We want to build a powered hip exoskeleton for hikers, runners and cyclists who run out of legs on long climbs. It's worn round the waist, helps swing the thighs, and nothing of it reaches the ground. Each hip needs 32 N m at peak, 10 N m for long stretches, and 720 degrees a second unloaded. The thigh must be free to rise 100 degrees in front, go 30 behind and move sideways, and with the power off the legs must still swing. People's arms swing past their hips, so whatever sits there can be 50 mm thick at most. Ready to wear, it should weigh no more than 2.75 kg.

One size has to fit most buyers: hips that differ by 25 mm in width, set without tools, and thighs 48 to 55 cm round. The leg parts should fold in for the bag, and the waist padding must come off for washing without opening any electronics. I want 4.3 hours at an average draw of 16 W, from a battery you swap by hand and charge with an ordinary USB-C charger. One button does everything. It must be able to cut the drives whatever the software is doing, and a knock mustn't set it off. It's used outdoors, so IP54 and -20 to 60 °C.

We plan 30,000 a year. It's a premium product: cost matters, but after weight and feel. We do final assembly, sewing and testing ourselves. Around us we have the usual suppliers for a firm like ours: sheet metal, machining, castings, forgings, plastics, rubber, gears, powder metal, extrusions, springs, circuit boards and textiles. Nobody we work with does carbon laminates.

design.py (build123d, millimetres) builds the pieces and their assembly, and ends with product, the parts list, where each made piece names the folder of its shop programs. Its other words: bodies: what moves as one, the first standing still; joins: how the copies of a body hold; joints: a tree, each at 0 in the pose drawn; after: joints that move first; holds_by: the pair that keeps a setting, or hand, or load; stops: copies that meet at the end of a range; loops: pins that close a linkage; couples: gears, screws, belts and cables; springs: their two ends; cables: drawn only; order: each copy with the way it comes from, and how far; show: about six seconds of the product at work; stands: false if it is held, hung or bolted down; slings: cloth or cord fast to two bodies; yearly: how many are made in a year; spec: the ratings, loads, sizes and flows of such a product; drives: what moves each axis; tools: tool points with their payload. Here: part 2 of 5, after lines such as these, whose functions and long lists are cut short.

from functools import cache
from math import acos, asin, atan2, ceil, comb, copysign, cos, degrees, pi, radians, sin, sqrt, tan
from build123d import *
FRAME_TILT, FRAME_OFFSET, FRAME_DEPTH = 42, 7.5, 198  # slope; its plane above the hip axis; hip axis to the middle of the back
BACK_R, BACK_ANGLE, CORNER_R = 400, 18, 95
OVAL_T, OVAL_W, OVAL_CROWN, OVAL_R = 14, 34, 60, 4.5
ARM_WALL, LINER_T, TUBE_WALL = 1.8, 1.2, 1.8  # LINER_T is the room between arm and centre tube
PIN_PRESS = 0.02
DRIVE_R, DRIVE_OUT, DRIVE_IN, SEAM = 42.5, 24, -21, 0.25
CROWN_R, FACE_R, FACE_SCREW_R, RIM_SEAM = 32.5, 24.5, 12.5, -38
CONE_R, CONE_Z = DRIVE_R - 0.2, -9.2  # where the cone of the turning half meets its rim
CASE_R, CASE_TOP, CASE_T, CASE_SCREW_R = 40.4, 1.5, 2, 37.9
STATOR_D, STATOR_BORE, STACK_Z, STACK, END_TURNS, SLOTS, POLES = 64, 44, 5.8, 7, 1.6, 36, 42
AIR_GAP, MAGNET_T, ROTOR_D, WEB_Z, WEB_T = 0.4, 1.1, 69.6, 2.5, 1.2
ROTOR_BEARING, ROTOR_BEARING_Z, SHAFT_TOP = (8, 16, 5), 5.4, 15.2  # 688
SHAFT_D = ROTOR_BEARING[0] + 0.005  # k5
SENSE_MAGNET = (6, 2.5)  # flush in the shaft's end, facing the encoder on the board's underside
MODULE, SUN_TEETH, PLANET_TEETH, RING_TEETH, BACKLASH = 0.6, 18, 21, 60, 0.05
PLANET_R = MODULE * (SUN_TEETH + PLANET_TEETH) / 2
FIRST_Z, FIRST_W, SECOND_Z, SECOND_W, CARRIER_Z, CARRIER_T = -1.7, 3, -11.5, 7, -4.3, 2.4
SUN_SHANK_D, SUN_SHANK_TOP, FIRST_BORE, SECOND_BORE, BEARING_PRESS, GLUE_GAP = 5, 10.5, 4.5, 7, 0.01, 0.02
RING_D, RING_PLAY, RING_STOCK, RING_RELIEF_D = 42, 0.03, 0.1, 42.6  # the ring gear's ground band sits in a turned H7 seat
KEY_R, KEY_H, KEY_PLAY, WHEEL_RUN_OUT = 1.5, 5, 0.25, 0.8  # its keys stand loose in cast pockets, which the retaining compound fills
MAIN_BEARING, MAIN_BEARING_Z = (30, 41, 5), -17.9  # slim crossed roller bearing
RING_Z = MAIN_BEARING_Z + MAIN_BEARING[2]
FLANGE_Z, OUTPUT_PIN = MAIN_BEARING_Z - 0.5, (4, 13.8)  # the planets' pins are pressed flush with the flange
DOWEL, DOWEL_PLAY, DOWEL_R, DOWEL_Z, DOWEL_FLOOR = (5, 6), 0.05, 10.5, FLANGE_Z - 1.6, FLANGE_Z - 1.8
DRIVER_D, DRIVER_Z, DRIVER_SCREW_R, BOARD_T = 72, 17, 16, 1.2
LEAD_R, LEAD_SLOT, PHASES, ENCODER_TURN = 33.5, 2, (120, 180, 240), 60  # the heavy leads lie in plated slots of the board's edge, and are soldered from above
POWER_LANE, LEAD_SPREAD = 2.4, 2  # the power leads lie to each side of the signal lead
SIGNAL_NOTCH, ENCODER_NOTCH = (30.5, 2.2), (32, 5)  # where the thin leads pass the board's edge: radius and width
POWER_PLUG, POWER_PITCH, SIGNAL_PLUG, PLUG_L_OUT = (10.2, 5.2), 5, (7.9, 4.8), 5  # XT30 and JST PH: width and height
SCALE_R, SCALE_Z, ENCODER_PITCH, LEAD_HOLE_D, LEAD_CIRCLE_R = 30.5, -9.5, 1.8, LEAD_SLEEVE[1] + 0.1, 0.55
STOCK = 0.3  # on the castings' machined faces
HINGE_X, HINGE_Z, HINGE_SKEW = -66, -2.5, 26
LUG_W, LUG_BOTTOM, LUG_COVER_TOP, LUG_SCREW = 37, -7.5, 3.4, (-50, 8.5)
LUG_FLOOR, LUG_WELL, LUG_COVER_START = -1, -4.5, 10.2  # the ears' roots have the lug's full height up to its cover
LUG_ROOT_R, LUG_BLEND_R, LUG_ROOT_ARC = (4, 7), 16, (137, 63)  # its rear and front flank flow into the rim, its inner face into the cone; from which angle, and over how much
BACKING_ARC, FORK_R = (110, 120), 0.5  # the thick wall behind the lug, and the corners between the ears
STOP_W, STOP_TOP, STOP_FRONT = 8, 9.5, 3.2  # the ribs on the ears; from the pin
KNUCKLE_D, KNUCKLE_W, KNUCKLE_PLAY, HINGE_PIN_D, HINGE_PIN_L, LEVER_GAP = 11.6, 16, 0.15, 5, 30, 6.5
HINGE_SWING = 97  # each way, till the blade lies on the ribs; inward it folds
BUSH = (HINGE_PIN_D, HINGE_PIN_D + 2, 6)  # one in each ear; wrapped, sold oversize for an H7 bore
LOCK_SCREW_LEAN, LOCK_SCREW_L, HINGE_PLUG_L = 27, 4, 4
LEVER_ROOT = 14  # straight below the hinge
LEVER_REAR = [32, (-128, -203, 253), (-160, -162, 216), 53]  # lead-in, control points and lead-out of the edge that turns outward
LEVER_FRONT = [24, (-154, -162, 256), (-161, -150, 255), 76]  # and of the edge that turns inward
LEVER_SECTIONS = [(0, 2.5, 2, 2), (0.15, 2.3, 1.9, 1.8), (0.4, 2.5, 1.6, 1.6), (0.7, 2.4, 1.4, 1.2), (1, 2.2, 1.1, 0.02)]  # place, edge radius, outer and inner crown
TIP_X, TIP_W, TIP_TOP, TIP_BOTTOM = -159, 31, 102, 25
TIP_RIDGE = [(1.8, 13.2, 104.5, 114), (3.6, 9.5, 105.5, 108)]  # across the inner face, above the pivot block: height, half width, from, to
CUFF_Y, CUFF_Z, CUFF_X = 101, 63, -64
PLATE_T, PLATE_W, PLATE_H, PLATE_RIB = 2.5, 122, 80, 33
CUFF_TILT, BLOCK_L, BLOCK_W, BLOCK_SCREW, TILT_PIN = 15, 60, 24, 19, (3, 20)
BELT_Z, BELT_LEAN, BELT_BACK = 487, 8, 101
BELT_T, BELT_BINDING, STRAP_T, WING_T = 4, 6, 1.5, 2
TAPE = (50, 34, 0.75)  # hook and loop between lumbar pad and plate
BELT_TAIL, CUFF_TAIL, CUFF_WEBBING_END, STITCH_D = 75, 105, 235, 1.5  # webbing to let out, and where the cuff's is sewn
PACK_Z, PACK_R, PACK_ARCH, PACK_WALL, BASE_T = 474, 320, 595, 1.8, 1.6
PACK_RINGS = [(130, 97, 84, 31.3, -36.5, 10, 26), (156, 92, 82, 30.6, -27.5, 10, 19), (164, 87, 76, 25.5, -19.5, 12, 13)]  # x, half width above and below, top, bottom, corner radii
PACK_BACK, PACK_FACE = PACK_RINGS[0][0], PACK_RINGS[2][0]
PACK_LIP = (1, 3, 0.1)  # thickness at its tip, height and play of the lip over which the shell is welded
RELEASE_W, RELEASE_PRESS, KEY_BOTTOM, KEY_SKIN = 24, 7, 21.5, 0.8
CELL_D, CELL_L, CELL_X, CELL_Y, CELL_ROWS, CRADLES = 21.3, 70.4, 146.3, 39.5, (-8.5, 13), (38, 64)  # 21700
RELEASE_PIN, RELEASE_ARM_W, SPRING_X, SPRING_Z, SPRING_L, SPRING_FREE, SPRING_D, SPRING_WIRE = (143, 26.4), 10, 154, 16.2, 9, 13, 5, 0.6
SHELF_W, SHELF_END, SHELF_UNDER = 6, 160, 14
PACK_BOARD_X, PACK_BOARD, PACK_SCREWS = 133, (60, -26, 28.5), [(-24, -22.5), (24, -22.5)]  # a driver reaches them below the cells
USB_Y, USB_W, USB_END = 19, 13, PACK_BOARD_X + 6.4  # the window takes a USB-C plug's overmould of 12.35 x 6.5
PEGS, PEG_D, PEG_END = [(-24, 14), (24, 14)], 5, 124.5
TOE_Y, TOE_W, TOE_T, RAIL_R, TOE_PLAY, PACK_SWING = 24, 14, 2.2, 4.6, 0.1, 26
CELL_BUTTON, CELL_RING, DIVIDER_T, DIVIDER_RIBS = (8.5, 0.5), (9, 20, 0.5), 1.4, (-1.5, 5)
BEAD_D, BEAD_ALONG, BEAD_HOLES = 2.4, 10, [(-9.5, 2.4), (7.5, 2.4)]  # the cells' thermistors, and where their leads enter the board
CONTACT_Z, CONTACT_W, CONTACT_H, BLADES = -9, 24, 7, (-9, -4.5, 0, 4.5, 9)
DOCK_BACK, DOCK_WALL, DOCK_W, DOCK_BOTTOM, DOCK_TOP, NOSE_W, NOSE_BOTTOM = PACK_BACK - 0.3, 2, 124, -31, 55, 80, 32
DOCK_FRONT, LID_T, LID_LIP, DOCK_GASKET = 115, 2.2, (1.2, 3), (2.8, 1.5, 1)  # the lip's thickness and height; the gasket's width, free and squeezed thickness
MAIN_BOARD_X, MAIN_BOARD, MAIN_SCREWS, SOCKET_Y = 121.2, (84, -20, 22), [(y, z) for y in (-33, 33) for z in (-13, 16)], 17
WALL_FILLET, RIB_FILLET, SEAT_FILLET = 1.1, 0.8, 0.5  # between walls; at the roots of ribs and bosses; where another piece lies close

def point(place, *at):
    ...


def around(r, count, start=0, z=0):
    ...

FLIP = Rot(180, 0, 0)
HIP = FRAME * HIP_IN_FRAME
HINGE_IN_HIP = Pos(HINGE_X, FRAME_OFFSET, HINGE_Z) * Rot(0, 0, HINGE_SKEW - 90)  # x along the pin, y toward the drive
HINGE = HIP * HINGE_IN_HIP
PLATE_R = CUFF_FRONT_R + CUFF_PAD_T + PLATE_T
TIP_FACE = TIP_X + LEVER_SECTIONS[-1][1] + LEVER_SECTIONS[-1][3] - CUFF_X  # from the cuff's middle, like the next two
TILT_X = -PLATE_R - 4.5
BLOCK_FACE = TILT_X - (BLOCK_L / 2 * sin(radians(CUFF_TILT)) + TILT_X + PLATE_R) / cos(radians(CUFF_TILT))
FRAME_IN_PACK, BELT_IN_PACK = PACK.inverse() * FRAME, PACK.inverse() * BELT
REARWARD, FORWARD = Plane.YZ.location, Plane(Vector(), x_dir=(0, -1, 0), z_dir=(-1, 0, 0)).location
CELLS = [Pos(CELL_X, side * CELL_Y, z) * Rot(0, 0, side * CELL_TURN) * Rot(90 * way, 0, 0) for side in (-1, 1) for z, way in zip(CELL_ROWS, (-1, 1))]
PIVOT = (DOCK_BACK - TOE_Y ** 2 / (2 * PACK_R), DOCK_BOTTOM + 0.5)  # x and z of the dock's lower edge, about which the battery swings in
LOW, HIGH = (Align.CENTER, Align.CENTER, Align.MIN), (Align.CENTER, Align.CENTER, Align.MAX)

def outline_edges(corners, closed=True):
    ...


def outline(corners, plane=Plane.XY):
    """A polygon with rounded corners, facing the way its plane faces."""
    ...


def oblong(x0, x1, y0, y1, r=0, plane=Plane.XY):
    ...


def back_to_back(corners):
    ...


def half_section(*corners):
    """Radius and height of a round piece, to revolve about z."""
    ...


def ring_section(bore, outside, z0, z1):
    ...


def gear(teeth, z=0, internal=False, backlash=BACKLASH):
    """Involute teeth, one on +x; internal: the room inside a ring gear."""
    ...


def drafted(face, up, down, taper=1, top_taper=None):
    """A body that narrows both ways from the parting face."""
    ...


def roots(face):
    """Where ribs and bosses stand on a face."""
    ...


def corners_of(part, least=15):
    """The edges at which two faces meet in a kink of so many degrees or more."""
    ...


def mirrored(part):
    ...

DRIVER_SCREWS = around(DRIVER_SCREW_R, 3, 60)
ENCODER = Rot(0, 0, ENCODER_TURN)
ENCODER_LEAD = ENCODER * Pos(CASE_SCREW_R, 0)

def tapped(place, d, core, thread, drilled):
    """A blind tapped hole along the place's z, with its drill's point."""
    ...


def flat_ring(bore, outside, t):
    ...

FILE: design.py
def make_stator_stack():  # frameless outer-rotor motor, 36 slots and 42 poles
    r = STATOR_D / 2
    with BuildPart() as stack:
        with BuildSketch():
            Circle(STATOR_BORE / 2 + 2.4)
            with PolarLocations(r - 4.5, SLOTS):
                Rectangle(7.6, 2)
            with PolarLocations(r - 0.5, SLOTS):
                Rectangle(0.86, 4.2)
            Circle(STATOR_BORE / 2, mode=Mode.SUBTRACT)
        extrude(amount=STACK)
    return stack.part


def make_stator_winding():
    r = STATOR_D / 2
    with BuildPart() as coil:
        loft([oblong(-w, w, -END_TURNS, STACK + END_TURNS, 1.5, Plane.YZ.offset(x)) for x, w in ((r - 7.4, 2), (r - 1.1, 2.55))])
        with Locations((r, 0, STACK / 2)):
            Box(20, 2, STACK, mode=Mode.SUBTRACT)
    with BuildPart() as winding:
        with PolarLocations(0, SLOTS):
            add(coil.part)
        revolve(ring_section(STATOR_D - 15.4, STATOR_D - 13.6, -END_TURNS, -0.3), Axis.Z)  # the wires that join the coils
    return winding.part


MAGNET_R = STATOR_D / 2 + AIR_GAP


def make_rotor_ring():
    with BuildPart() as ring:
        revolve(ring_section(2 * (MAGNET_R + MAGNET_T), ROTOR_D, WEB_Z + WEB_T - STACK_Z, STACK), Axis.Z)
        with PolarLocations(MAGNET_R + MAGNET_T / 2 + 0.1, POLES):
            Box(MAGNET_T + 0.2, 4, STACK, align=LOW)
    return ring.part


HUB_RIM_R, HUB_SHOULDER_R = MAGNET_R + MAGNET_T - GLUE_GAP, 5.2
MAGNET_Z = SHAFT_TOP - SENSE_MAGNET[1]


def rotor_hub_casting():
    top, shaft = WEB_Z + WEB_T, ROTOR_BEARING[0] / 2
    with BuildPart() as hub:
        revolve(half_section(
            (2.9, WEB_Z), (ROTOR_D / 2, WEB_Z), (ROTOR_D / 2, top + STOCK), (HUB_RIM_R + 0.4, top + STOCK), (HUB_RIM_R + STOCK, STACK_Z - 0.3), (HUB_RIM_R - 1.2, STACK_Z - 0.3), (HUB_RIM_R - 1.4, top, 0.5),
            (HUB_SHOULDER_R + 2, top, 1), (HUB_SHOULDER_R, ROTOR_BEARING_Z + STOCK), (shaft + 0.6, ROTOR_BEARING_Z + STOCK), (shaft + 0.3, SHAFT_TOP), (2.1, SHAFT_TOP),
            (1.85, SUN_SHANK_TOP + 0.5), (0, SUN_SHANK_TOP + 0.5), (0, SUN_SHANK_TOP - 1), (1.8, SUN_SHANK_TOP - 1), (2.1, WEB_Z + 0.8)), Axis.Z)
        with PolarLocations(20, 6):
            Cylinder(6, 4 * top, mode=Mode.SUBTRACT)
    return hub.part


def make_rotor_hub():
    shaft = SHAFT_D / 2
    with BuildPart() as hub:
        add(rotor_hub_casting())
        revolve(ring_section(2 * HUB_RIM_R, ROTOR_D + 2, WEB_Z + WEB_T, STACK_Z), Axis.Z, mode=Mode.SUBTRACT)
        revolve(half_section((shaft, ROTOR_BEARING_Z), (8, ROTOR_BEARING_Z), (8, SHAFT_TOP), (shaft - 0.3, SHAFT_TOP), (shaft, SHAFT_TOP - 0.3)), Axis.Z, mode=Mode.SUBTRACT)
        revolve(ring_section(0, SENSE_MAGNET[0] + 0.05, MAGNET_Z, SHAFT_TOP), Axis.Z, mode=Mode.SUBTRACT)
        revolve(ring_section(0, SUN_SHANK_D, 0, SHAFT_TOP), Axis.Z, mode=Mode.SUBTRACT)
    return hub.part


SUN_TOP, SUN_COLLAR_D, SUN_KNURL_D = FIRST_Z + FIRST_W + 0.2, 8, SUN_SHANK_D + 0.08


def make_sun_pinion():
    """A ground pilot centres it in the rotor hub; the knurl below the bearings carries the torque."""
    r, knurl = (SUN_SHANK_D + BEARING_PRESS) / 2, SUN_KNURL_D / 2
    with BuildPart() as sun:
        extrude(gear(SUN_TEETH, FIRST_Z), amount=SUN_TOP - FIRST_Z)
        revolve(half_section((0, SUN_TOP), (SUN_COLLAR_D / 2, SUN_TOP), (SUN_COLLAR_D / 2, WEB_Z), (knurl, WEB_Z), (knurl, ROTOR_BEARING_Z), (r, ROTOR_BEARING_Z), (r, SUN_SHANK_TOP - 0.4),
                             (r - 0.4, SUN_SHANK_TOP), (0, SUN_SHANK_TOP)), Axis.Z)
    return sun.part


def planet(width, bore):
    with BuildPart() as wheel:
        extrude(gear(PLANET_TEETH), amount=width)
        Hole(bore / 2)
    return wheel.part


def make_first_planet():  # its bore is H7 for a wrapped bush, which is sold oversize
    return planet(FIRST_W, FIRST_BORE)


def make_second_planet():  # its ground bore is the needles' outer race
    return planet(SECOND_W, SECOND_BORE + 2 * BEARING_PRESS)


CARRIER_D, CARRIER_PIN, SUN_BORE, SPLINE_D, SPLINE_PRESS = 31, (3, 5), 4, 11, 0.06


def make_second_sun():
    """Its upper teeth are turned down to a spline, and leave a shoulder for the middle carrier."""
    with BuildPart() as sun:
        extrude(gear(SUN_TEETH, SECOND_Z), amount=CARRIER_Z + CARRIER_T - SECOND_Z)
        revolve(ring_section(SPLINE_D, CARRIER_D, CARRIER_Z, 0), Axis.Z, mode=Mode.SUBTRACT)
        Hole(SUN_BORE / 2)
    return sun.part


def spline_hole():
    return gear(SUN_TEETH, backlash=BACKLASH + SPLINE_PRESS) & Circle((SPLINE_D - SPLINE_PRESS) / 2)


def make_middle_carrier():
    """Carries the first planets, and drives the second sun."""
    with BuildPart() as carrier:
        with BuildSketch(Plane.XY.offset(CARRIER_Z)):
            Circle(CARRIER_D / 2)
            add(spline_hole(), mode=Mode.SUBTRACT)
        extrude(amount=CARRIER_T)
        with PolarLocations(PLANET_R, 3):
            Hole((CARRIER_PIN[0] - PIN_PRESS) / 2)
    return carrier.part


KEYS, RING_H = around(RING_D / 2, 6, 30), CASE_TOP - RING_Z - 0.05
RING_BAND, KEY_FLOOR = RING_H - KEY_H - WHEEL_RUN_OUT, RING_Z + RING_H - KEY_H - 0.4


def ring_outline(keyed=True):
    with BuildSketch() as rim:
        Circle(RING_D / 2 + RING_STOCK)
        if keyed:
            with Locations(*KEYS):
                Circle(KEY_R)
    return rim.sketch


def make_ring_gear():
    """Below its keys it is ground after hardening, located on its teeth."""
    with BuildPart() as ring:
        extrude(ring_outline(False), amount=RING_H)
        extrude(Pos(0, 0, RING_H - KEY_H) * ring_outline(), amount=KEY_H)
        revolve(ring_section(RING_D - RING_PLAY, RING_D + 2, 0, RING_BAND), Axis.Z, mode=Mode.SUBTRACT)
        extrude(gear(RING_TEETH, internal=True), amount=RING_H, mode=Mode.SUBTRACT)
    return ring.part


CARRIER_TOP, CARRIER_SHOULDER_D, OUTPUT_BORE = SECOND_Z - 0.2, 33, 6
OUTPUT_TURN = 26  # where the output's pattern stands to the arm
FACE_SCREWS = around(FACE_SCREW_R, 6, 30 + OUTPUT_TURN)
PLANETS, DOWELS = around(PLANET_R, 3), around(DOWEL_R, 3, 60)


def make_output_carrier():
    r = (MAIN_BEARING[0] + BEARING_PRESS) / 2
    with BuildPart() as carrier:
        revolve(half_section((OUTPUT_BORE / 2, FLANGE_Z), (r - 0.3, FLANGE_Z), (r, FLANGE_Z + 0.3), (r, RING_Z), (CARRIER_SHOULDER_D / 2, RING_Z), (CARRIER_SHOULDER_D / 2, CARRIER_TOP), (OUTPUT_BORE / 2, CARRIER_TOP)), Axis.Z)
        with PolarLocations(PLANET_R, 3):
            Hole((OUTPUT_PIN[0] - PIN_PRESS) / 2)
        with PolarLocations(FACE_SCREW_R, 6, 30):
            Hole(3 / 2)
        add([tapped(p * Pos(0, 0, FLANGE_Z), *[DOWEL[0] - PIN_PRESS] * 2, 1, DOWEL_Z + DOWEL[1] - FLANGE_Z) for p in DOWELS], mode=Mode.SUBTRACT)  # the dowels seat on the floor
    return carrier.part


CASE_BOTTOM, SEAT_TOP = MAIN_BEARING_Z - 0.9, RING_Z + RING_BAND - 0.6


def gear_case_casting():
    under, ring, seat = CASE_TOP - CASE_T, RING_D / 2 - 0.3, MAIN_BEARING[1] / 2 - 0.3
    with BuildPart() as case:
        revolve(half_section((CASE_R + 0.3, CASE_TOP + 0.3), (CASE_R + 0.25, under), (24.4, under, 1), (23.2, CASE_BOTTOM, 1), (seat - 1.2, CASE_BOTTOM), (seat - 1.2, MAIN_BEARING_Z + STOCK),
                             (seat - 0.2, MAIN_BEARING_Z + STOCK), (seat, RING_Z + STOCK), (ring - 0.4, RING_Z + STOCK), (ring, CASE_TOP + STOCK)), Axis.Z)
        for place in around(0, 6, 30, under):  # ribs
            extrude(oblong(23.4, 34.5, -1, 1, plane=Plane(place * FLIP)), amount=4.5, taper=2)
        with Locations(*[p * Pos(0, 0, KEY_FLOOR) for p in KEYS]):
            Cone(KEY_R + KEY_PLAY, KEY_R + KEY_PLAY + 0.1, CASE_TOP + 0.3 - KEY_FLOOR, align=LOW, mode=Mode.SUBTRACT)
        with PolarLocations(CASE_SCREW_R, 6, 30):
            Hole(2.8 / 2)
        with Locations(ENCODER_LEAD):
            Hole(LEAD_HOLE_D / 2)
    return case.part


def make_gear_case():
    seat = (MAIN_BEARING[1] - BEARING_PRESS) / 2
    with BuildPart() as case:
        add(gear_case_casting())
        revolve(half_section((0, MAIN_BEARING_Z), (seat, MAIN_BEARING_Z), (seat, RING_Z - 0.1), (RING_D / 2, RING_Z - 0.1), (RING_D / 2, SEAT_TOP), (RING_RELIEF_D / 2, SEAT_TOP + 0.6),
                             (RING_RELIEF_D / 2, CASE_TOP - 0.3), (RING_RELIEF_D / 2 + 0.3, CASE_TOP), (CASE_R - 0.32, CASE_TOP), (CASE_R - 0.02, CASE_TOP - 0.3), (CASE_R - 0.02, -1), (CASE_R + 1, -1), (CASE_R + 1, CASE_TOP + 1), (0, CASE_TOP + 1)), Axis.Z, mode=Mode.SUBTRACT)
    return case.part


SKEW, EAR_X = tan(radians(HINGE_SKEW)), KNUCKLE_W / 2 + KNUCKLE_PLAY


def lug_corner(side, y, inset=0, r=0):
    """On the lug's rear (1) or front (-1) edge, y from the hinge pin."""
    return side * (LUG_W / 2 - inset) / cos(radians(HINGE_SKEW)) + y * SKEW, y, r


def stop_ribs(side, back, foot):
    """A rib on each ear, on the outer (1) or inner (-1) face. The blade's root lies flat on both, 8 mm from the pin."""
    root = extrude(HINGE.inverse() * lever_sections()[0], amount=LEVER_ROOT + 4, dir=(SKEW, 1, 0))
    with BuildPart() as ribs:
        for way in (-1, 1):
            x0, x1 = way * (EAR_X + 0.2), way * (EAR_X + 0.2 + STOP_W)
            plan = [(x0, STOP_FRONT), (x1, STOP_FRONT, 1), (x1, 7), (x1 + max(-way, 0) * (back - 7) * SKEW, back, 0.5), (x0, back, 0.5)]
            extrude(outline(plan[::way], Plane.XY.offset(side * 4.5)), amount=STOP_TOP - 4.5, dir=(0, 0, side), taper=3)
        extrude(outline([(0, 0), (0, side * STOP_TOP), (7, side * STOP_TOP, 1.5), (back + 0.5, side * foot), (back + 0.5, 0)], Plane.YZ), amount=LUG_W, both=True, mode=Mode.INTERSECT)
        add(Rot(-side * HINGE_SWING, 0, 0) * split(root, Plane.XZ.offset(LEVER_GAP - 0.6), mode=Mode.PRIVATE), mode=Mode.SUBTRACT)
    return HINGE_IN_HIP * ribs.part


def lug_pocket(inset, z0, z1, taper):
    with BuildPart() as pocket:
        extrude(outline([lug_corner(-1, LUG_COVER_START + 1 + inset, 2.2 + inset, 1), lug_corner(1, LUG_COVER_START + 1 + inset, 2.2 + inset, 1), lug_corner(1, 40, 2.2 + inset), lug_corner(-1, 40, 2.2 + inset)], Plane(HINGE_IN_HIP).offset(z1 - HINGE_Z)), amount=z0 - z1, taper=taper)
        revolve(half_section((0, z1), (DRIVE_R + 0.9 + inset - (k := copysign(0.1, taper)), z1), (DRIVE_R + 0.9 + inset + k, z0), (0, z0)), Axis.Z, mode=Mode.SUBTRACT)
    return pocket.part


def hinge_core(side):
    """The cast lead of the pin's bore in one ear."""
    with BuildPart() as core:
        with Locations(HINGE_IN_HIP * Rot(0, 90 * side, 0) * Pos(0, 0, KNUCKLE_W / 2 - 0.1)):
            Cone(1.7, 4.7, 100, align=LOW)
    return core.part


def lock_screw_room():
    """An arch for that screw's head when the lever is folded."""
    with BuildPart() as room:
        extrude(oblong(-3.3, 3.3, 0, 8.6, plane=Plane.XY.offset(0.9)), amount=-7, taper=-2)
        fillet(room.edges().filter_by(Axis.Y).group_by(Axis.Z)[-1], 3)
        fillet(room.faces().sort_by(Axis.Y)[-1].edges().sort_by(Axis.Z)[1:], 1.5)
    return HINGE_IN_HIP * room.part


def output_inside():
    return [(CASE_R + 0.5, -SEAM), (CASE_R + 0.2, -8.1, 1), (FACE_R - 0.5, DRIVE_IN + 1.7, 1)]


def lug_root():
    """The blend between lug and disc. Its ends run out just under their faces."""
    on_cone, face = lambda z: (FACE_R + (z - DRIVE_IN) * (CONE_R - FACE_R) / (CONE_Z - DRIVE_IN), z + 0.1), LUG_BOTTOM + 0.1
    with BuildSketch() as plan:
        Circle(DRIVE_R - 0.12)
        add(oblong(HINGE_X, 0, FRAME_OFFSET - LUG_W / 2, FRAME_OFFSET + LUG_W / 2))
        for end, r in zip((0, -1), LUG_ROOT_R):
            fillet(plan.vertices().filter_by_position(Axis.X, -DRIVE_R, 0).sort_by(Axis.Y)[end], r)
    with BuildPart() as root:
        revolve(half_section(on_cone(-13), (*on_cone(LUG_BOTTOM), LUG_BLEND_R), (52, face), (52, -SEAM), (CASE_R + 1, -SEAM), (CASE_R + 1, -8.6)).rotate(Axis.Z, LUG_ROOT_ARC[0]), Axis.Z, LUG_ROOT_ARC[1])
        add(drafted(Pos(0, 0, HINGE_Z) * plan.face(), 4, 12), mode=Mode.INTERSECT)
    return root.part


@cache
def output_casting():
    slot, r = EAR_X, KNUCKLE_D / 2
    top, bottom = -SEAM - HINGE_Z, LUG_BOTTOM - HINGE_Z
    with BuildPart() as lug:
        with BuildSketch(Plane(HINGE_IN_HIP * REARWARD)):
            Circle(r)
            add(outline([(0, r - 0.01), (r - 0.4, r - 0.3), (r + 0.4, LUG_COVER_TOP - HINGE_Z), (LUG_COVER_START - 0.3, LUG_COVER_TOP - HINGE_Z), (LUG_COVER_START - 0.15, top), (45, top), (45, bottom), (9, bottom), (0, 0.01 - r)]))
        extrude(amount=45, both=True)
        fork = [lug_corner(-1, -r - 1), (-slot, -r - 1), (-slot, r + 0.5, FORK_R), (slot, r + 0.5, FORK_R), (slot, -r - 1), lug_corner(1, -r - 1), lug_corner(1, 44), lug_corner(-1, 44)]
        add(drafted(outline(fork, Plane(HINGE_IN_HIP)), 8, 8), mode=Mode.INTERSECT)
        add([stop_ribs(1, LUG_COVER_START - 0.33, 5), stop_ribs(-1, LUG_COVER_START + 2.4, 4.8)])
        revolve(ring_section(0, 2 * DRIVE_R - 2, -10, 5), Axis.Z, mode=Mode.SUBTRACT)
    with BuildPart() as cover:
        revolve(half_section((0, DRIVE_IN), (FACE_R, DRIVE_IN), (CONE_R, CONE_Z, 1.5), (DRIVE_R, HINGE_Z), (DRIVE_R - 0.1, -SEAM), *output_inside(),
                             (17, DRIVE_IN + 1.7), (16.5, MAIN_BEARING_Z + STOCK), (14.6, MAIN_BEARING_Z + STOCK), (14.5, FLANGE_Z + STOCK), (0, FLANGE_Z + STOCK)), Axis.Z)
        revolve(half_section((SCALE_R - 1.2, -16.6), (SCALE_R - 0.9, SCALE_Z), (SCALE_R + 0.9, SCALE_Z), (SCALE_R + 1.2, -15)), Axis.Z)  # carries the encoder's ring
        revolve(half_section((SCALE_R, -15.5), (SCALE_R, SCALE_Z - 0.4), (SCALE_R + 2, SCALE_Z - 0.4, 0.5), (SCALE_R + 2.5, -8.2, 1), (35.6, -8.2, 1), (35.8, -5.8, 1),
                             (CASE_R + 1, -5.8), (CASE_R + 1, -8.6)).rotate(Axis.Z, BACKING_ARC[0]), Axis.Z, BACKING_ARC[1])  # backs the lug's root, under the encoder's reader
        add(lug.part)
        add(lug_root())
        add([hinge_core(side) for side in (-1, 1)], mode=Mode.SUBTRACT)
        add(lock_screw_room(), mode=Mode.SUBTRACT)
        add(lug_pocket(0, LUG_FLOOR, -SEAM, 2), mode=Mode.SUBTRACT)
        with Locations((*LUG_SCREW, LUG_WELL)):
            Cone(2.5, 2.7, 4, align=LOW, mode=Mode.SUBTRACT)
        with Locations(Pos(*LUG_SCREW, LUG_BOTTOM) * FLIP):
            CounterBoreHole(1.3, 2.4, 1.5, 4)
        with Locations(*[p * Pos(0, 0, DRIVE_IN) * FLIP for p in FACE_SCREWS]):
            CounterSinkHole(3.2 / 2, 6.8 / 2, 4, 90)
    return cover.part


HINGE_MOUTH, HINGE_PIN_END = LUG_W / 2 / cos(radians(HINGE_SKEW)) + 3, EAR_X + BUSH[2] + 0.6
BUSH_BORE, BUSH_BORE_DEPTH = HINGE_IN_HIP * Pos(-HINGE_MOUTH, 0) * Rot(0, 90, 0), HINGE_MOUTH + EAR_X + BUSH[2] + 0.5  # from the front
PLUG_BORE, PLUG_THREAD = HINGE_IN_HIP * Pos(HINGE_MOUTH, 0) * Rot(0, -90, 0), HINGE_MOUTH - EAR_X - BUSH[2] + 2


@cache
def make_left_output_cover():
    with BuildPart() as cover:
        add(output_casting())
        revolve(half_section((0, FLANGE_Z), (MAIN_BEARING[0] / 2 + 0.02, FLANGE_Z), (MAIN_BEARING[0] / 2 + 0.02, MAIN_BEARING_Z), (18, MAIN_BEARING_Z), (18, 0), (0, 0)), Axis.Z, mode=Mode.SUBTRACT)
        with Locations(*[Rot(0, 0, OUTPUT_TURN) * p * Pos(0, 0, DOWEL_FLOOR) for p in DOWELS]):  # the dowels carry what torque the screws' friction leaves
            Cylinder((DOWEL[0] + DOWEL_PLAY) / 2, 3, align=LOW, mode=Mode.SUBTRACT)
        add(tapped(BUSH_BORE, BUSH[1], BUSH[1], 1, BUSH_BORE_DEPTH), mode=Mode.SUBTRACT)
        add(tapped(PLUG_BORE, 6, HINGE_PIN_D, PLUG_THREAD, PLUG_THREAD + 2), mode=Mode.SUBTRACT)
    return cover.part


def make_right_output_cover():
    return mirrored(make_left_output_cover())


def lug_cover_room():
    with BuildPart() as room:
        add(lug_pocket(1.3, -SEAM - 1.5, LUG_COVER_TOP - 1.6, -1))
        with Locations((*LUG_SCREW, -5)):
            Cone(2.2, 2.4, 7, align=LOW, mode=Mode.SUBTRACT)
    return room.part


@cache
def make_left_lug_cover():
    with BuildPart() as cover:
        extrude(outline([lug_corner(-1, LUG_COVER_START, 0.1, 1), lug_corner(1, LUG_COVER_START, 0.1, 1), lug_corner(1, 44, 0.1), lug_corner(-1, 44, 0.1)], Plane(HINGE_IN_HIP).offset(-SEAM - HINGE_Z)), amount=LUG_COVER_TOP + SEAM, taper=4)
        revolve(half_section((0, -1), (DRIVE_R + 0.6, -1), (DRIVE_R + 0.9, 5), (0, 5)), Axis.Z, mode=Mode.SUBTRACT)
        add(lug_pocket(0.15, LUG_FLOOR + 0.15, -SEAM, 2))  # its rim sits in the lug
        with Locations((*LUG_SCREW, LUG_WELL)):
            Cone(2.2, 2.4, 6.5, align=LOW)
        add(lug_cover_room(), mode=Mode.SUBTRACT)
        with Locations((*LUG_SCREW, LUG_WELL)):
            Cylinder(1.75 / 2, 6, align=LOW, mode=Mode.SUBTRACT)
    return cover.part


def make_right_lug_cover():
    return mirrored(make_left_lug_cover())


def make_encoder_ring():
    return flat_ring(2 * SCALE_R - 3, 2 * SCALE_R + 3, 1.5)


def make_encoder_reader():
    with BuildPart() as reader:
        extrude(oblong(SCALE_R - 4, SCALE_R + 4, -7, 7, 1), amount=SCALE_Z + 2.1 - CASE_TOP + CASE_T)
    return reader.part


PHASE_SLOTS, POWER_SLOTS = [Rot(0, 0, angle) * Pos(LEAD_R, 0) for angle in PHASES], [Pos(LEAD_R, side * POWER_LANE * LEAD_SPREAD) for side in (-1, 1)]


def make_driver_board():
    """No lead passes through it: it is screwed down between them, and comes off with the leads left in place."""
    notches = [*[(p, LEAD_SLOT) for p in PHASE_SLOTS + POWER_SLOTS], *[(turn * Pos(r + w / 2, 0), w) for turn, (r, w) in ((Pos(), SIGNAL_NOTCH), (ENCODER, ENCODER_NOTCH))]]
    with BuildPart() as board:
        with BuildSketch():
            Circle(DRIVER_D / 2)
            for place, width in notches:
                with Locations(place * Pos(5, 0)):
                    SlotCenterToCenter(10, width, mode=Mode.SUBTRACT)
        extrude(amount=BOARD_T)
        with Locations(*DRIVER_SCREWS):
            Hole(2.2 / 2)
    return board.part


# ---- Leg lever
def blade_section(a, b, way, r, outer, inner):
    """Across the lever from edge a to edge b: two round edges, and a crown on the outer and on the inner face."""
    across = (b - a).normalized()
    out, middle, half = across.cross(way).normalized(), (a + b) / 2, (b - a).length / 2 - r
    edge = lambda end, face, crown: middle + across * (end * (half + r * sin(2 * atan2(crown, half)))) + out * (face * r * cos(2 * atan2(crown, half)))
    arch = lambda end, face, crown: (Edge.make_three_point_arc(edge(-end, face, crown), middle + out * (face * (r + crown)), edge(end, face, crown)) if crown else
                                     Edge.make_line(edge(-end, face, 0), edge(end, face, 0)))
    return Face(Wire([Edge.make_three_point_arc(edge(-1, -1, inner), a, edge(-1, 1, outer)), arch(1, 1, outer), Edge.make_three_point_arc(edge(1, 1, outer), b, edge(1, -1, inner)), arch(-1, -1, inner)]))


LEVER_WAY = -Plane(HIP).x_dir

@cache
def lever_sections(count=17):
    """The blade leaves the hinge on edge and turns through a right angle to lie flat before the thigh."""
    edges, sections = [], []
    for side, (lead_in, *controls, lead_out) in ((1, LEVER_REAR), (-1, LEVER_FRONT)):
        start, end = point(HINGE, *lug_corner(side, -LEVER_GAP)[:2]) + LEVER_WAY * LEVER_ROOT, Vector(TIP_X, -CUFF_Y - side * TIP_W / 2, TIP_TOP)
        edges.append([start, start + LEVER_WAY * lead_in, *map(Vector, controls), end + Vector(0, 0, lead_out), end])
    bezier = lambda spots, t: sum((p * (comb(len(spots) - 1, k) * (1 - t) ** (len(spots) - 1 - k) * t ** k) for k, p in enumerate(spots)), Vector())
    for t in (k / (count - 1) for k in range(count)):
        low, high = next(pair for pair in zip(LEVER_SECTIONS, LEVER_SECTIONS[1:]) if t <= pair[1][0])
        r, outer, inner = [p + (q - p) * (t - low[0]) / (high[0] - low[0]) for p, q in zip(low[1:], high[1:])]
        way = sum((bezier([q - p for p, q in zip(edge, edge[1:])], t) for edge in edges), Vector())
        sections.append(blade_section(bezier(edges[0], t), bezier(edges[1], t), way, r, outer, inner))
    return sections


LEVER_STOCK, RELIEF_D = 1, 3
RELIEF = (KNUCKLE_W / 2 + RELIEF_D / sqrt(8), RELIEF_D / sqrt(8) - LEVER_GAP)
LOCK_SCREW = Rot(-LOCK_SCREW_LEAN, 0, 0) * Pos(0, 0, -HINGE_PIN_D / 2 - LOCK_SCREW_L)  # z toward the pin
BLOCK_SCREWS = [Pos(TIP_X, -CUFF_Y, CUFF_Z + side * BLOCK_SCREW) * REARWARD for side in (-1, 1)]


@cache
def lever_forging():
    sections, r = lever_sections(), KNUCKLE_D / 2
    straight, reach = LEVER_ROOT + LEVER_STOCK / cos(radians(HINGE_SKEW)), KNUCKLE_W / 2 + LEVER_STOCK + r
    knuckle = blade_section(point(HINGE, reach, 0), point(HINGE, -reach, 0), LEVER_WAY, r, 0, 0)
    with BuildPart() as tip:
        extrude(sections[-1], amount=TIP_TOP - TIP_BOTTOM, dir=(0, 0, -1))
        extrude(oblong(-CUFF_Y - TIP_W / 2 - 0.4, -CUFF_Y + TIP_W / 2 + 0.4, TIP_BOTTOM + 0.4, TIP_TOP + 20, 6, Plane.YZ.offset(TIP_X)), amount=10, both=True, mode=Mode.INTERSECT)
    with BuildPart() as lever:
        loft(sections)
        extrude(sections[0], amount=straight, dir=-LEVER_WAY)
        loft([Pos(-LEVER_WAY * straight) * sections[0], knuckle], ruled=True)
        revolve(knuckle.split(Plane(HINGE)), Axis(HINGE.position, -Plane(HINGE).x_dir), 180)
        add(tip.part)
        loft([oblong(-CUFF_Y - half, -CUFF_Y + half, z0, z1, 1, Plane.YZ.offset(TIP_X + x)) for x, half, z0, z1 in TIP_RIDGE])
        with Locations(*[HINGE * Pos(0, -LEVER_GAP - 0.6, side * (sum(LEVER_SECTIONS[0][1:3]) + 1.1)) for side in (-1, 1)]):  # the seam between knuckle and blade
            Cylinder(1.5, 2 * LUG_W, rotation=(0, 90, 0), mode=Mode.SUBTRACT)
    return lever.part


@cache
def make_left_lever():
    with BuildPart() as lever:
        add(lever_forging())
        for side in (-1, 1):  # the knuckle's flanks, and the shoulders that stop on the ears
            extrude(oblong(side * KNUCKLE_W / 2, side * LUG_W, -LEVER_GAP, KNUCKLE_D, plane=Plane(HINGE)), amount=KNUCKLE_D, both=True, mode=Mode.SUBTRACT)
            with Locations(HINGE * Pos(side * RELIEF[0], RELIEF[1])):  # the cutter clears the corner for the ear
                Cylinder(RELIEF_D / 2 + 0.01, 2 * KNUCKLE_D, mode=Mode.SUBTRACT)
        with Locations(HINGE):
            Cylinder((HINGE_PIN_D - PIN_PRESS) / 2, 2 * KNUCKLE_W, rotation=(0, 90, 0), mode=Mode.SUBTRACT)
        with Locations(HINGE * LOCK_SCREW):
            Cylinder(3 / 2, LOCK_SCREW_L + 1, align=LOW, mode=Mode.SUBTRACT)
        with Locations(*BLOCK_SCREWS):
            Cylinder(3.2 / 2, 12, mode=Mode.SUBTRACT)
    return lever.part


def make_right_lever():
    return mirrored(make_left_lever())


EAR_R, EAR_Y, EAR_T = 3.2, 5.2, 3


def block_room():
    with BuildPart() as room:
        for side in (-1, 1):
            extrude(oblong(-BLOCK_W / 2 + 2, BLOCK_W / 2 - 2, side * 1, side * (BLOCK_L / 2 - 2), 1.5, Plane.YZ.offset(TIP_FACE)), amount=BLOCK_FACE - TIP_FACE - 2, taper=1)
            with Locations(Pos(TIP_FACE, 0, side * BLOCK_SCREW) * REARWARD):
                Cone(2.9, 3.1, BLOCK_FACE - TIP_FACE, align=LOW, mode=Mode.SUBTRACT)
        fillet(room.edges().group_by(Axis.X)[-1], WALL_FILLET)
    return room.part


def block_moulding():
    with BuildPart() as block:
        loft([oblong(-BLOCK_W / 2 - k, BLOCK_W / 2 + k, -BLOCK_L / 2 - k, BLOCK_L / 2 + k, 3 + k, Plane.YZ.offset(x)) for x, k in ((TIP_FACE, 0.2), (BLOCK_FACE, 0))])
        add(block_room(), mode=Mode.SUBTRACT)
        with BuildPart():
            extrude(outline([(BLOCK_FACE, -6), (TILT_X + EAR_R, -2.6, 3), (TILT_X + EAR_R, 2.6, 3), (BLOCK_FACE, 6)], Plane.XZ), amount=EAR_Y, both=True)
            extrude(oblong(-EAR_Y + 0.2, EAR_Y - 0.2, -7, 7, plane=Plane.YZ.offset(BLOCK_FACE)), amount=10, taper=0.7, mode=Mode.INTERSECT)
            extrude(oblong(-1.8, 1.8, -7, 7, plane=Plane.YZ.offset(BLOCK_FACE)), amount=10, taper=-0.7, mode=Mode.SUBTRACT)
        with Locations(*[Pos(BLOCK_FACE, 0, side * BLOCK_SCREW) * REARWARD for side in (-1, 1)]):
            Cone(2.9, 2.5, 1.8, align=LOW)
        fillet(roots(block.faces().filter_by(Plane.YZ).sort_by_distance((BLOCK_FACE, 0, 0))[0]), SEAT_FILLET)
        with Locations(*[Pos(TIP_FACE, 0, side * BLOCK_SCREW) * REARWARD for side in (-1, 1)]):
            Cylinder(2.4 / 2, 8.1, align=LOW, mode=Mode.SUBTRACT)
    return block.part


def make_pivot_block():
    """On the lever's tip; its ends stop the thigh plate's tilt."""
    with BuildPart() as block:
        add(block_moulding())
        with Locations((TILT_X, 0, 0)):
            Cylinder(TILT_PIN[0] / 2, BLOCK_W, rotation=(90, 0, 0), mode=Mode.SUBTRACT)
    return block.part


def plate_moulding():
    with BuildPart() as plate:
        revolve(ring_section(2 * (PLATE_R - PLATE_T), 2 * PLATE_R, -PLATE_H, PLATE_H), Axis.Z)
        for z in (-PLATE_RIB, PLATE_RIB):
            revolve(half_section((PLATE_R - 1, z - 1.1), (PLATE_R + 1.2, z - 0.7), (PLATE_R + 1.2, z + 0.7), (PLATE_R - 1, z + 1.1)), Axis.Z)
        extrude(oblong(-PLATE_W / 2, PLATE_W / 2, -PLATE_H / 2, PLATE_H / 2, 18, Plane(Pos(-40, 0) * FORWARD)), amount=45, taper=1, mode=Mode.INTERSECT)
        for side in (-1, 1):
            with BuildPart():  # ears
                extrude(outline([(-PLATE_R + 1.5, -6), (TILT_X - EAR_R, -3.2, 3.3), (TILT_X - EAR_R, 3.2, 3.3), (-PLATE_R + 1.5, 6)], Plane.XZ), amount=12, both=True)
                extrude(oblong(side * EAR_Y, side * (EAR_Y + EAR_T), -8, 8, plane=Plane(Pos(-PLATE_R + 2, 0) * FORWARD)), amount=12, taper=0.7, mode=Mode.INTERSECT)
        with BuildSketch(Plane.YZ):  # stitch holes: along both edges for the pad, and a box for the webbing
            with GridLocations(8, 2 * PLATE_RIB + 7, 11, 2):
                Circle(STITCH_D / 2)
            with Locations((-40, 0)):
                with GridLocations(8, 6, 3, 5):
                    Circle(STITCH_D / 2)
        extrude(amount=-2 * PLATE_R, mode=Mode.SUBTRACT)
    return plate.part


def make_thigh_plate():
    with BuildPart() as plate:
        add(plate_moulding())
        with Locations((TILT_X, 0, 0)):
            Cylinder(TILT_PIN[0] / 2 + 0.1, BLOCK_W, rotation=(90, 0, 0), mode=Mode.SUBTRACT)
    return plate.part


# ---- Battery and dock
def behind(x):
    """All that lies behind the curved face through x."""
    with BuildPart() as room:
        with Locations((x - PACK_R, 0)):
            Box(2 * PACK_R + 120, 260, 160)
            Cylinder(PACK_R, 160, mode=Mode.SUBTRACT)
        with Locations((x - 40, 0)):
            Box(120, 260, 160, align=(Align.MIN, Align.CENTER, Align.CENTER), mode=Mode.INTERSECT)
    return room.part


def pack_ring(x, above, below, top, bottom, r_top, r_bottom, flat=None):
    """A rounded trapezoid that follows the back's curve and the tube's arch."""
    spot = lambda p: Vector(flat or x - p.X ** 2 / (2 * PACK_R), p.X, p.Y - p.X ** 2 / (2 * PACK_ARCH) * (p.Y - bottom) / (top - bottom))
    edges = outline_edges([(-below, bottom, r_bottom), (below, bottom, r_bottom), (above, top, r_top), (-above, top, r_top)])
    return Wire([Edge.make_spline([spot(edge @ (k / 6)) for k in range(7)]) for edge in edges])


@cache
def pack_body(wall=0):
    """The battery's outer body, or with wall the room inside it."""
    inset = lambda ring, dx, w: (ring[0] - dx, ring[1] - w, ring[2] - w, ring[3] - w, ring[4] + 1.1 * w, ring[5] - w, ring[6] - w)
    base, bevel, face = (inset(ring, dx * wall, w * wall) for ring, dx, w in zip(PACK_RINGS, (0, 0.5, 1), (1, 1, 0.5)))
    past = lambda near, far, by: tuple(p + (p - q) * by / abs(near[0] - far[0]) for p, q in zip(near, far))
    first, last, x = past(base, bevel, 3), past(face, bevel, 2.5), PACK_R - wall
    with BuildPart() as body:
        with BuildSketch(Plane.XZ.shift_origin((PACK_FACE - PACK_R, 0, 0))) as side:  # a crowned face under a brow
            with BuildLine():
                crown = ThreePointArc((x - 1.5, -30), (x + 1.1, -1), (x - 0.2, 18))
                Polyline(crown @ 1, (x + 0.6, 40), (x - 70, 40), (x - 70, -45), (x - 1.5, -45), crown @ 0)
            make_face()
            if wall:
                fillet(side.vertices().sort_by_distance(crown @ 1)[0], 10)
        revolve(axis=Axis((PACK_FACE - PACK_R, 0, 0), (0, 0, 1)))
        add(Solid.make_loft([pack_ring(*first, flat=105), pack_ring(*first), pack_ring(*bevel), pack_ring(*last), pack_ring(*last, flat=175)], ruled=True), mode=Mode.INTERSECT)
    return body.part


def pack_room():
    with BuildPart() as room:
        add(pack_body(PACK_WALL))
        fillet(corners_of(room.part).filter_by(lambda edge: edge.center().X > CELL_X - 5), WALL_FILLET)
    return room.part


RELEASE_Z, RELEASE_TOP, HOOK_DEPTH, RELEASE_PAD_W = RELEASE_PIN[1] - 1.2, PACK_RINGS[1][3] - PACK_WALL, 1.4, RELEASE_W - 3


def key_window(inset=0):
    with BuildPart() as window:
        extrude(oblong(-RELEASE_W / 2 + inset, RELEASE_W / 2 - inset, KEY_BOTTOM + inset, RELEASE_TOP - 0.2 - inset, 0.6, Plane.YZ.offset(PACK_FACE - 10)), amount=14, taper=-0.5)
    return window.part


def port_outline(front, grow=0):
    """The charging port's window, seen from above; front gives its edge at each y."""
    near, far = USB_Y - USB_W / 2 - grow, USB_Y + USB_W / 2 + grow
    lean = lambda y: (USB_END - front(y)) * tan(radians(3.5))
    return [(front(near), near - lean(near)), (USB_END + grow, near, 1.5), (USB_END + grow, far, 1.5), (front(far), far + lean(far))]


def shell_windows():
    with BuildPart() as windows:
        add(key_window())
        extrude(outline(port_outline(lambda y: PACK_BACK - 3), Plane.XY.offset(27)), amount=6)
        extrude(oblong(-2.5, 2.5, PACK_RINGS[0][4] - 2, PACK_RINGS[0][4] + 4, plane=Plane.YZ.offset(PACK_BACK)), amount=BASE_T + 0.8, taper=5)  # drain
    return windows.part


def make_battery_shell():
    with BuildPart() as shell:
        add(pack_body())
        add(behind(PACK_BACK + BASE_T), mode=Mode.INTERSECT)
        add(pack_room(), mode=Mode.SUBTRACT)
        chamfer(roots(shell.faces().filter_by(GeomType.CYLINDER)[0]), SEAT_FILLET)  # leads over the base's lip, and clears its root
        add(shell_windows(), mode=Mode.SUBTRACT)
        with BuildPart():  # a ledge with a lead-in carries the end of the spring's shelf
            extrude(outline([(SHELF_END - 5, SHELF_UNDER - 1.2), (SHELF_END - 3, SHELF_UNDER - 0.04), (PACK_FACE - 0.4, SHELF_UNDER + 0.02), (PACK_FACE - 0.4, SHELF_UNDER - 4.1), (SHELF_END - 5, SHELF_UNDER - 4)], Plane.XZ), amount=1, both=True)
            extrude(oblong(-0.55, 0.55, 0, 20, plane=Plane.YZ.offset(SHELF_END - 5)), amount=10, taper=-0.6, mode=Mode.INTERSECT)
    return shell.part


def make_release_key():
    """A skin that is bonded into the shell's window all round; the release is pressed through it."""
    with BuildPart() as pocket:
        add(pack_body(KEY_SKIN))
        add(key_window(1), mode=Mode.INTERSECT)
    with BuildPart() as key:
        add(key_window(0.03))
        add(pack_body(), mode=Mode.INTERSECT)
        add(pocket.part, mode=Mode.SUBTRACT)
        add(pack_body(PACK_WALL), mode=Mode.SUBTRACT)
    return key.part


PORT_TOP = PACK_RINGS[0][3] - 0.15


def make_port_plug():
    """Closes the charging port; while the battery is worn, the dock's nose keeps it in."""
    base = lambda y: PACK_BACK + BASE_T - 0.1 - y * y / (2 * PACK_R)
    with BuildPart() as bung:
        extrude(outline(port_outline(base, -0.1), Plane.XY.offset(PORT_TOP)), amount=-1.6, taper=1)
        for side in (-1, 1):  # barbs beside the socket
            y = USB_Y + side * USB_W / 2
            under = PACK_RINGS[0][3] - PACK_WALL - y * y / (2 * PACK_ARCH) - 0.3
            extrude(outline([(y - side * 1.3, PORT_TOP), (y - side * 0.05, PORT_TOP), (y - side * 0.05, under), (y + side * 0.7, under - 0.1), (y - side * 0.1, under - 1), (y - side * 1.2, under - 1)], Plane.YZ.offset(USB_END - 1.5)), amount=-3)
        extrude(outline(port_outline(lambda y: base(y) - 0.8, 1), Plane.XY.offset(PORT_TOP)), amount=0.7)
        extrude(oblong(USB_END, USB_END + 5, USB_Y - 3, USB_Y + 3, 1.5, Plane.XY.offset(PORT_TOP)), amount=0.7)  # to pull it by
    return bung.part


def contact_window(plane, play=0.1):
    return oblong(-CONTACT_W / 2 - play, CONTACT_W / 2 + play, CONTACT_Z - CONTACT_H / 2 - play, CONTACT_Z + CONTACT_H / 2 + play, 0.8, plane)


def hook_window(plane, bottom, top):
    return oblong(-RELEASE_ARM_W / 2 - 0.3, RELEASE_ARM_W / 2 + 0.3, bottom, top, plane=plane)


RELEASE_HOLE_D, BASE_WINDOW_TOP = 2.05, RELEASE_Z + 2.4 + (RELEASE_PIN[0] - PACK_BACK) * tan(radians(RELEASE_PRESS))
HOOK_GASKET, GASKET_RECESS = (2, 1.5), 0.7  # rim, and free thickness


def hook_gasket_outline(grow):
    """Round the windows of hook, contacts and toes."""
    top, hook, toes, bottom = BASE_WINDOW_TOP + grow, RELEASE_ARM_W / 2 + 1 + grow, TOE_Y + TOE_W / 2 + 0.8 + grow, PIVOT[1] + RAIL_R - 1.2 - grow
    half = [(toes, bottom, 0.8 + grow), (toes, -17 + 0.3 * grow, 3 + grow), (hook + 0.3, RELEASE_Z - 1.5 + 0.3 * grow, 3 - grow), (hook, top, 0.8 + grow)]
    return [*half, *back_to_back(half)]


def hook_gasket_ring(depth, play=0):
    with BuildPart() as ring:
        plane = Plane.YZ.offset(PACK_BACK - 5)
        extrude(outline(hook_gasket_outline(HOOK_GASKET[0] + play), plane) - outline(hook_gasket_outline(-play), plane), amount=6)
        add(behind(PACK_BACK), mode=Mode.SUBTRACT)
        with Locations((PACK_BACK - PACK_R, 0)):
            Cylinder(PACK_R - depth, 100, mode=Mode.SUBTRACT)
        if play:  # the groove for it has a round floor
            fillet(ring.edges(Select.NEW), play)
    return ring.part


def make_hook_gasket():  # on the battery; it seals all that is open between battery and dock
    return hook_gasket_ring(HOOK_GASKET[1])


def pack_lip():
    """Stands inside the shell's rim all round, but for the board and the drain."""
    (t, height, play), (near, far) = PACK_LIP, PACK_RINGS[:2]
    _, above, below, top, bottom, r_top, r_bottom = (p + (q - p) * (BASE_T + height) / (far[0] - near[0]) for p, q in zip(near, far))
    inside = lambda x, w: pack_ring(x, above - w, below - w, top - w, bottom + 1.1 * w, r_top - w, r_bottom - w, flat=x)
    with BuildPart() as lip:
        add(pack_body(PACK_WALL + play))
        add(behind(PACK_BACK + BASE_T + height), mode=Mode.SUBTRACT)
        add(Solid.make_loft([inside(110, PACK_WALL + play + t + 0.3), inside(140, PACK_WALL + play + t - 0.1)], ruled=True), mode=Mode.SUBTRACT)
        for half, z0, z1 in ((PACK_BOARD[0] / 2 + 2, 20, 40), (4, -45, -25)):
            extrude(oblong(-half, half, z0, z1, plane=Plane.YZ.offset(120)), amount=20, taper=-1, mode=Mode.SUBTRACT)
    return lip.part


def over_rail(y, width, r, corners):
    """A profile that is given from the pivot and lies outside the radius r, extruded across the battery."""
    with BuildPart() as body:
        with BuildSketch(Plane.XZ.offset(-y)):
            with Locations(PIVOT):
                add(outline(corners))
                Circle(r, mode=Mode.SUBTRACT)
                Rectangle(10, 2 * r, align=(Align.MIN, Align.CENTER), mode=Mode.SUBTRACT)
        extrude(amount=width / 2, both=True)
    return body.part


def toe(y):
    """Hooks over a rail in the dock, and takes the battery's weight, its pull and its side loads."""
    r = RAIL_R + TOE_PLAY + TOE_T
    return over_rail(y, TOE_W, RAIL_R + TOE_PLAY, [(1.1, DOCK_WALL + 0.3), (1.1, r + 0.1), (0.3 - r, r, 4.5), (0.3 - r, DOCK_WALL + 0.3)])


@cache
def base_moulding():
    inside = Plane.YZ.offset(PACK_BACK + 0.6)
    with BuildPart() as base:
        add(pack_body())
        add(behind(PACK_BACK + BASE_T), mode=Mode.SUBTRACT)
        add(pack_lip())
        fillet(base.edges(Select.NEW), SEAT_FILLET)
        with BuildPart():
            for y in (side * y for side in (-1, 1) for y in CRADLES):  # cradles of the cells
                extrude(oblong(y - 0.7, y + 0.7, CELL_ROWS[0] - 9, CELL_ROWS[1] + 9, 0.6, Plane.YZ.offset(PACK_BACK - y * y / (2 * PACK_R) + 0.7)), amount=11, taper=0.7)
            with Locations(*CELLS):
                Cylinder(CELL_D / 2 + 0.03, CELL_L, mode=Mode.SUBTRACT)
        fillet(base.edges(Select.NEW), RIB_FILLET)
        for side in (-1, 1):  # cheeks for the release lever's pin
            extrude(oblong(side * (RELEASE_ARM_W / 2 + 0.3), side * (RELEASE_ARM_W / 2 + 2), RELEASE_PIN[1] - 2.9, RELEASE_PIN[1] + 2.5, plane=inside), amount=RELEASE_PIN[0] + 2.6 - inside.origin.X, taper=0.6)
        with BuildPart():  # the spring's shelf
            extrude(oblong(-SHELF_W / 2, SHELF_W / 2, SHELF_UNDER - 0.3, SPRING_Z + 0.25, plane=inside), amount=SHELF_END - inside.origin.X, taper=0.6)
        fillet(base.edges(Select.NEW), RIB_FILLET)
        with Locations(*[Pos(PACK_BACK, y, z) * REARWARD for y, z in PACK_SCREWS]):  # the board's bosses
            Cone(2.5, 2.4, PACK_BOARD_X - PACK_BACK, align=LOW)
        fillet(base.edges(Select.NEW), RIB_FILLET)
    with BuildPart() as cut:
        add(base.part)
        with Locations((PACK_BACK - PACK_R, 0)):
            Cylinder(PACK_R, 100, mode=Mode.SUBTRACT)
        add([toe(side * TOE_Y) for side in (-1, 1)])
        with Locations(*[Pos(PACK_BACK, y, z) * FORWARD for y, z in PACK_SCREWS]):
            Cone(2.5, 2.3, 4, align=LOW)
        with Locations(*[Pos(PEG_END, y, z) * REARWARD for y, z in PEGS]):  # guide pegs
            Cone(PEG_D / 2 - 0.5, PEG_D / 2, PACK_BACK - PEG_END, align=LOW)
        fillet(cut.edges(Select.NEW), SEAT_FILLET)
        with Locations(*[Pos(PEG_END + 1.4, y, z) * REARWARD for y, z in PEGS]):
            Cone(0.8, 1, 6, align=LOW, mode=Mode.SUBTRACT)
        with Locations(*[Pos(PACK_BOARD_X, y, z) * FORWARD for y, z in PACK_SCREWS]):
            Cylinder(1.75 / 2, 5.9, align=LOW, mode=Mode.SUBTRACT)
        extrude(contact_window(Plane.YZ.offset(PACK_BACK - 2)), amount=5, mode=Mode.SUBTRACT)
        extrude(hook_window(Plane.YZ.offset(PACK_BACK - 2), RELEASE_Z - 2, BASE_WINDOW_TOP), amount=2 + BASE_T, mode=Mode.SUBTRACT)
    return cut.part


def make_battery_base():
    with BuildPart() as base:
        add(base_moulding())
        with Locations((RELEASE_PIN[0], 0, RELEASE_PIN[1])):
            Cylinder(RELEASE_HOLE_D / 2, 20, rotation=(90, 0, 0), mode=Mode.SUBTRACT)
    return base.part


def release_moulding():
    """A rocker: pressing its pad lifts the hook off the dock's wall. The hook's face leans 8 degrees, and draws the battery onto its gasket."""
    x, z, catch, top = *RELEASE_PIN, DOCK_BACK - DOCK_WALL - 0.04, RELEASE_Z + 2.4
    side = [(catch - 4.5, top - 0.6), (catch - 4.5, RELEASE_Z + 0.3), (catch - 0.8, RELEASE_Z - HOOK_DEPTH), (catch - 0.2, RELEASE_Z - HOOK_DEPTH), (catch, RELEASE_Z), (x - 3, RELEASE_Z), (x - 1.5, z - 2.2), (x + 1.5, z - 2.2), (x + 3, RELEASE_Z),
            (SPRING_X + 3, RELEASE_Z), (SPRING_X + 3, top), (SPRING_X, top), (SPRING_X - 0.5, RELEASE_TOP + 0.03), (SPRING_X - 2, RELEASE_TOP + 0.03), (SPRING_X - 2.5, top), (x + 3, top), (x + 1.5, z + 2.2), (x - 1.5, z + 2.2), (x - 3, top), (catch, top)]
    with BuildPart() as release:
        extrude(oblong(SPRING_X + 2, PACK_FACE - 1, -RELEASE_PAD_W / 2, RELEASE_PAD_W / 2, plane=Plane.XY.offset(RELEASE_Z + 0.3)), amount=RELEASE_TOP - RELEASE_Z - 1.6)
        add(pack_body(KEY_SKIN + 0.15), mode=Mode.INTERSECT)
        extrude(outline(side, Plane.XZ), amount=RELEASE_ARM_W / 2, both=True)
        with Locations((SPRING_X, 0, RELEASE_Z)):
            Cone(1.5, 1.75, 4, align=HIGH)
    return release.part


def make_battery_release():
    with BuildPart() as release:
        add(release_moulding())
        with Locations((RELEASE_PIN[0], 0, RELEASE_PIN[1])):
            Cylinder(2.2 / 2, 20, rotation=(90, 0, 0), mode=Mode.SUBTRACT)
    return release.part


def make_release_spring():
    return flat_ring(SPRING_D - 2 * SPRING_WIRE, SPRING_D, SPRING_L)


def make_cell():  # its positive button points to -z
    with BuildPart() as cell:
        with Locations((0, 0, CELL_L / 2)):
            Cylinder(CELL_D / 2, CELL_L - CELL_BUTTON[1], align=HIGH)
            fillet(cell.edges().filter_by(GeomType.CIRCLE), 0.6)
            Cylinder(CELL_BUTTON[0] / 2, CELL_L, align=HIGH)
    return cell.part


def make_cell_insulator():  # keeps strap and tab off the rim of the can
    return flat_ring(*CELL_RING)


def make_cell_divider():
    """Parts the cells' live inner ends, and holds the cells to the board while their tabs are soldered from its open front."""
    x, bottom, top, rear = PACK_BOARD_X + BOARD_T, CELL_ROWS[0] - CELL_D / 2, SPRING_Z - 3.5, SHELF_END - 0.5
    notch = [(x, CONTACT_Z + 2.5), (x + 2.5, CONTACT_Z + 2.5, 1), (x + 2.5, CONTACT_Z - 2.5, 1), (x, CONTACT_Z - 2.5)]  # over the middle blade's pin
    with BuildPart() as divider:
        for z in DIVIDER_RIBS:
            add(drafted(oblong(CELL_X - 5, rear - 1, z - 0.6, z + 0.6, plane=Plane.XZ), 6, 6))
        with Locations(*CELLS):
            Box(2 * CELL_D, 2 * CELL_D, CELL_L + 0.06, mode=Mode.SUBTRACT)
        extrude(outline([(x, bottom), (rear, bottom, 4), (rear, top - 4, 1), (rear - 5.5, top - 4, 1), (rear - 5.5, top, 1), (x, top), *notch], Plane.XZ), amount=DIVIDER_T / 2, both=True)
        fillet(divider.edges(Select.NEW), RIB_FILLET)
    return divider.part


def make_cell_thermistor():
    return pin(BEAD_D, 6)


CELL_STRAP = (32, 12, 0.3)


def make_cell_strap():
    with BuildPart() as strap:
        with BuildSketch():
            RectangleRounded(*CELL_STRAP[:2], 2)
            with GridLocations(CELL_ROWS[1] - CELL_ROWS[0], 1, 2, 1):
                Circle(1, mode=Mode.SUBTRACT)
        extrude(amount=CELL_STRAP[2])
    return strap.part


def pack_board_corners():
    half, bottom, top = PACK_BOARD[0] / 2, *PACK_BOARD[1:]
    notch, floor = RELEASE_ARM_W / 2 + 3, SPRING_Z - 3.5
    return [(-half, bottom, 2), (half, bottom, 2), (half, top, 2), (notch, top, 1), (notch, floor, 1), (-notch, floor, 1), (-notch, top, 1), (-half, top, 2)]


def make_battery_board():
    with BuildPart() as board:
        extrude(outline(pack_board_corners()), amount=BOARD_T)
        with Locations(*PACK_SCREWS):
            Hole(2.4 / 2)
    return board.part


def main_board_corners():
    half, bottom, top = MAIN_BOARD[0] / 2, *MAIN_BOARD[1:]
    return [(-half, bottom, 3), (half, bottom, 3), (half, top, 3), (-half, top, 3)]


def make_main_board():
    with BuildPart() as board:
        extrude(outline(main_board_corners()), amount=BOARD_T)
        with Locations(*MAIN_SCREWS):
            Hole(2.4 / 2)
    return board.part


def make_battery_socket():  # five-way blade connector
    with BuildPart() as body:
        extrude(oblong(-CONTACT_W / 2, CONTACT_W / 2, -CONTACT_H / 2, CONTACT_H / 2, 1), amount=PACK_BOARD_X - MAIN_BOARD_X - 3.2)
        with Locations(*[(x, 0, 2) for x in BLADES]):
            Box(1.2, 6, 10, align=LOW, mode=Mode.SUBTRACT)  # the contact springs let each blade float
    return body.part


def make_battery_blades():
    with BuildPart() as plug:
        extrude(oblong(-CONTACT_W / 2, CONTACT_W / 2, -CONTACT_H / 2, CONTACT_H / 2, 1), amount=3)
        with Locations(*[(x, 0, 3) for x in BLADES]):
            Box(0.8, 4, 6, align=LOW)
    return plug.part


def keyed_nose(width, height, depth):
    """What enters a socket: one corner is cut off, so that it goes in one way only."""
    wall = min(0.8, height / 6)
    half, key = width / 2 - wall, 1.5 * wall
    with BuildPart() as nose:
        extrude(outline([(-half, wall), (half, wall), (half, height - wall - key), (half - key, height - wall), (-half, height - wall)], Plane.XZ), amount=depth)
    return nose.part


def socket(width, height, length, depth=5.5):
    with BuildPart() as body:
        extrude(oblong(-width / 2, width / 2, -length, 0), amount=height)
        add(keyed_nose(width, height, depth), mode=Mode.SUBTRACT)
    return body.part


def plug(width, height, length=PLUG_L_OUT, depth=5.3):
    with BuildPart() as body:
        extrude(oblong(-width / 2, width / 2, 0, length), amount=height)
        add(keyed_nose(width, height, depth))
    return body.part


def belt_back(depth):
    """All that lies before a face so far behind the lumbar pad's inside."""
    with BuildPart() as body:
        with Locations(BELT_IN_PACK * Pos(BELT_BACK - LUMBAR_R, 0) * Rot(0, 0, 180)):
            Cylinder(LUMBAR_R + depth, 240)
    return body.part


def tube_front(gap):
    """All that lies behind a face so far before the centre tube's flat."""
    r = BACK_R - OVAL_T / 2 - LINER_T - TUBE_WALL - gap
    with BuildPart() as body:
        with Locations(FRAME_IN_PACK * Pos(FRAME_DEPTH - BACK_R, 0) * Rot(0, 0, 180)):
            Cylinder(r + 60, 120)
            Cylinder(r, 120, mode=Mode.SUBTRACT)
    return body.part


LID_DEPTH, NUT_HEAD, DOCK_DRAFT, LID_BACK = BELT_T + 2 * TAPE[2], 0.5, 0.7, DOCK_FRONT - DOCK_GASKET[2]
LID_FRONT = LID_BACK - LID_T
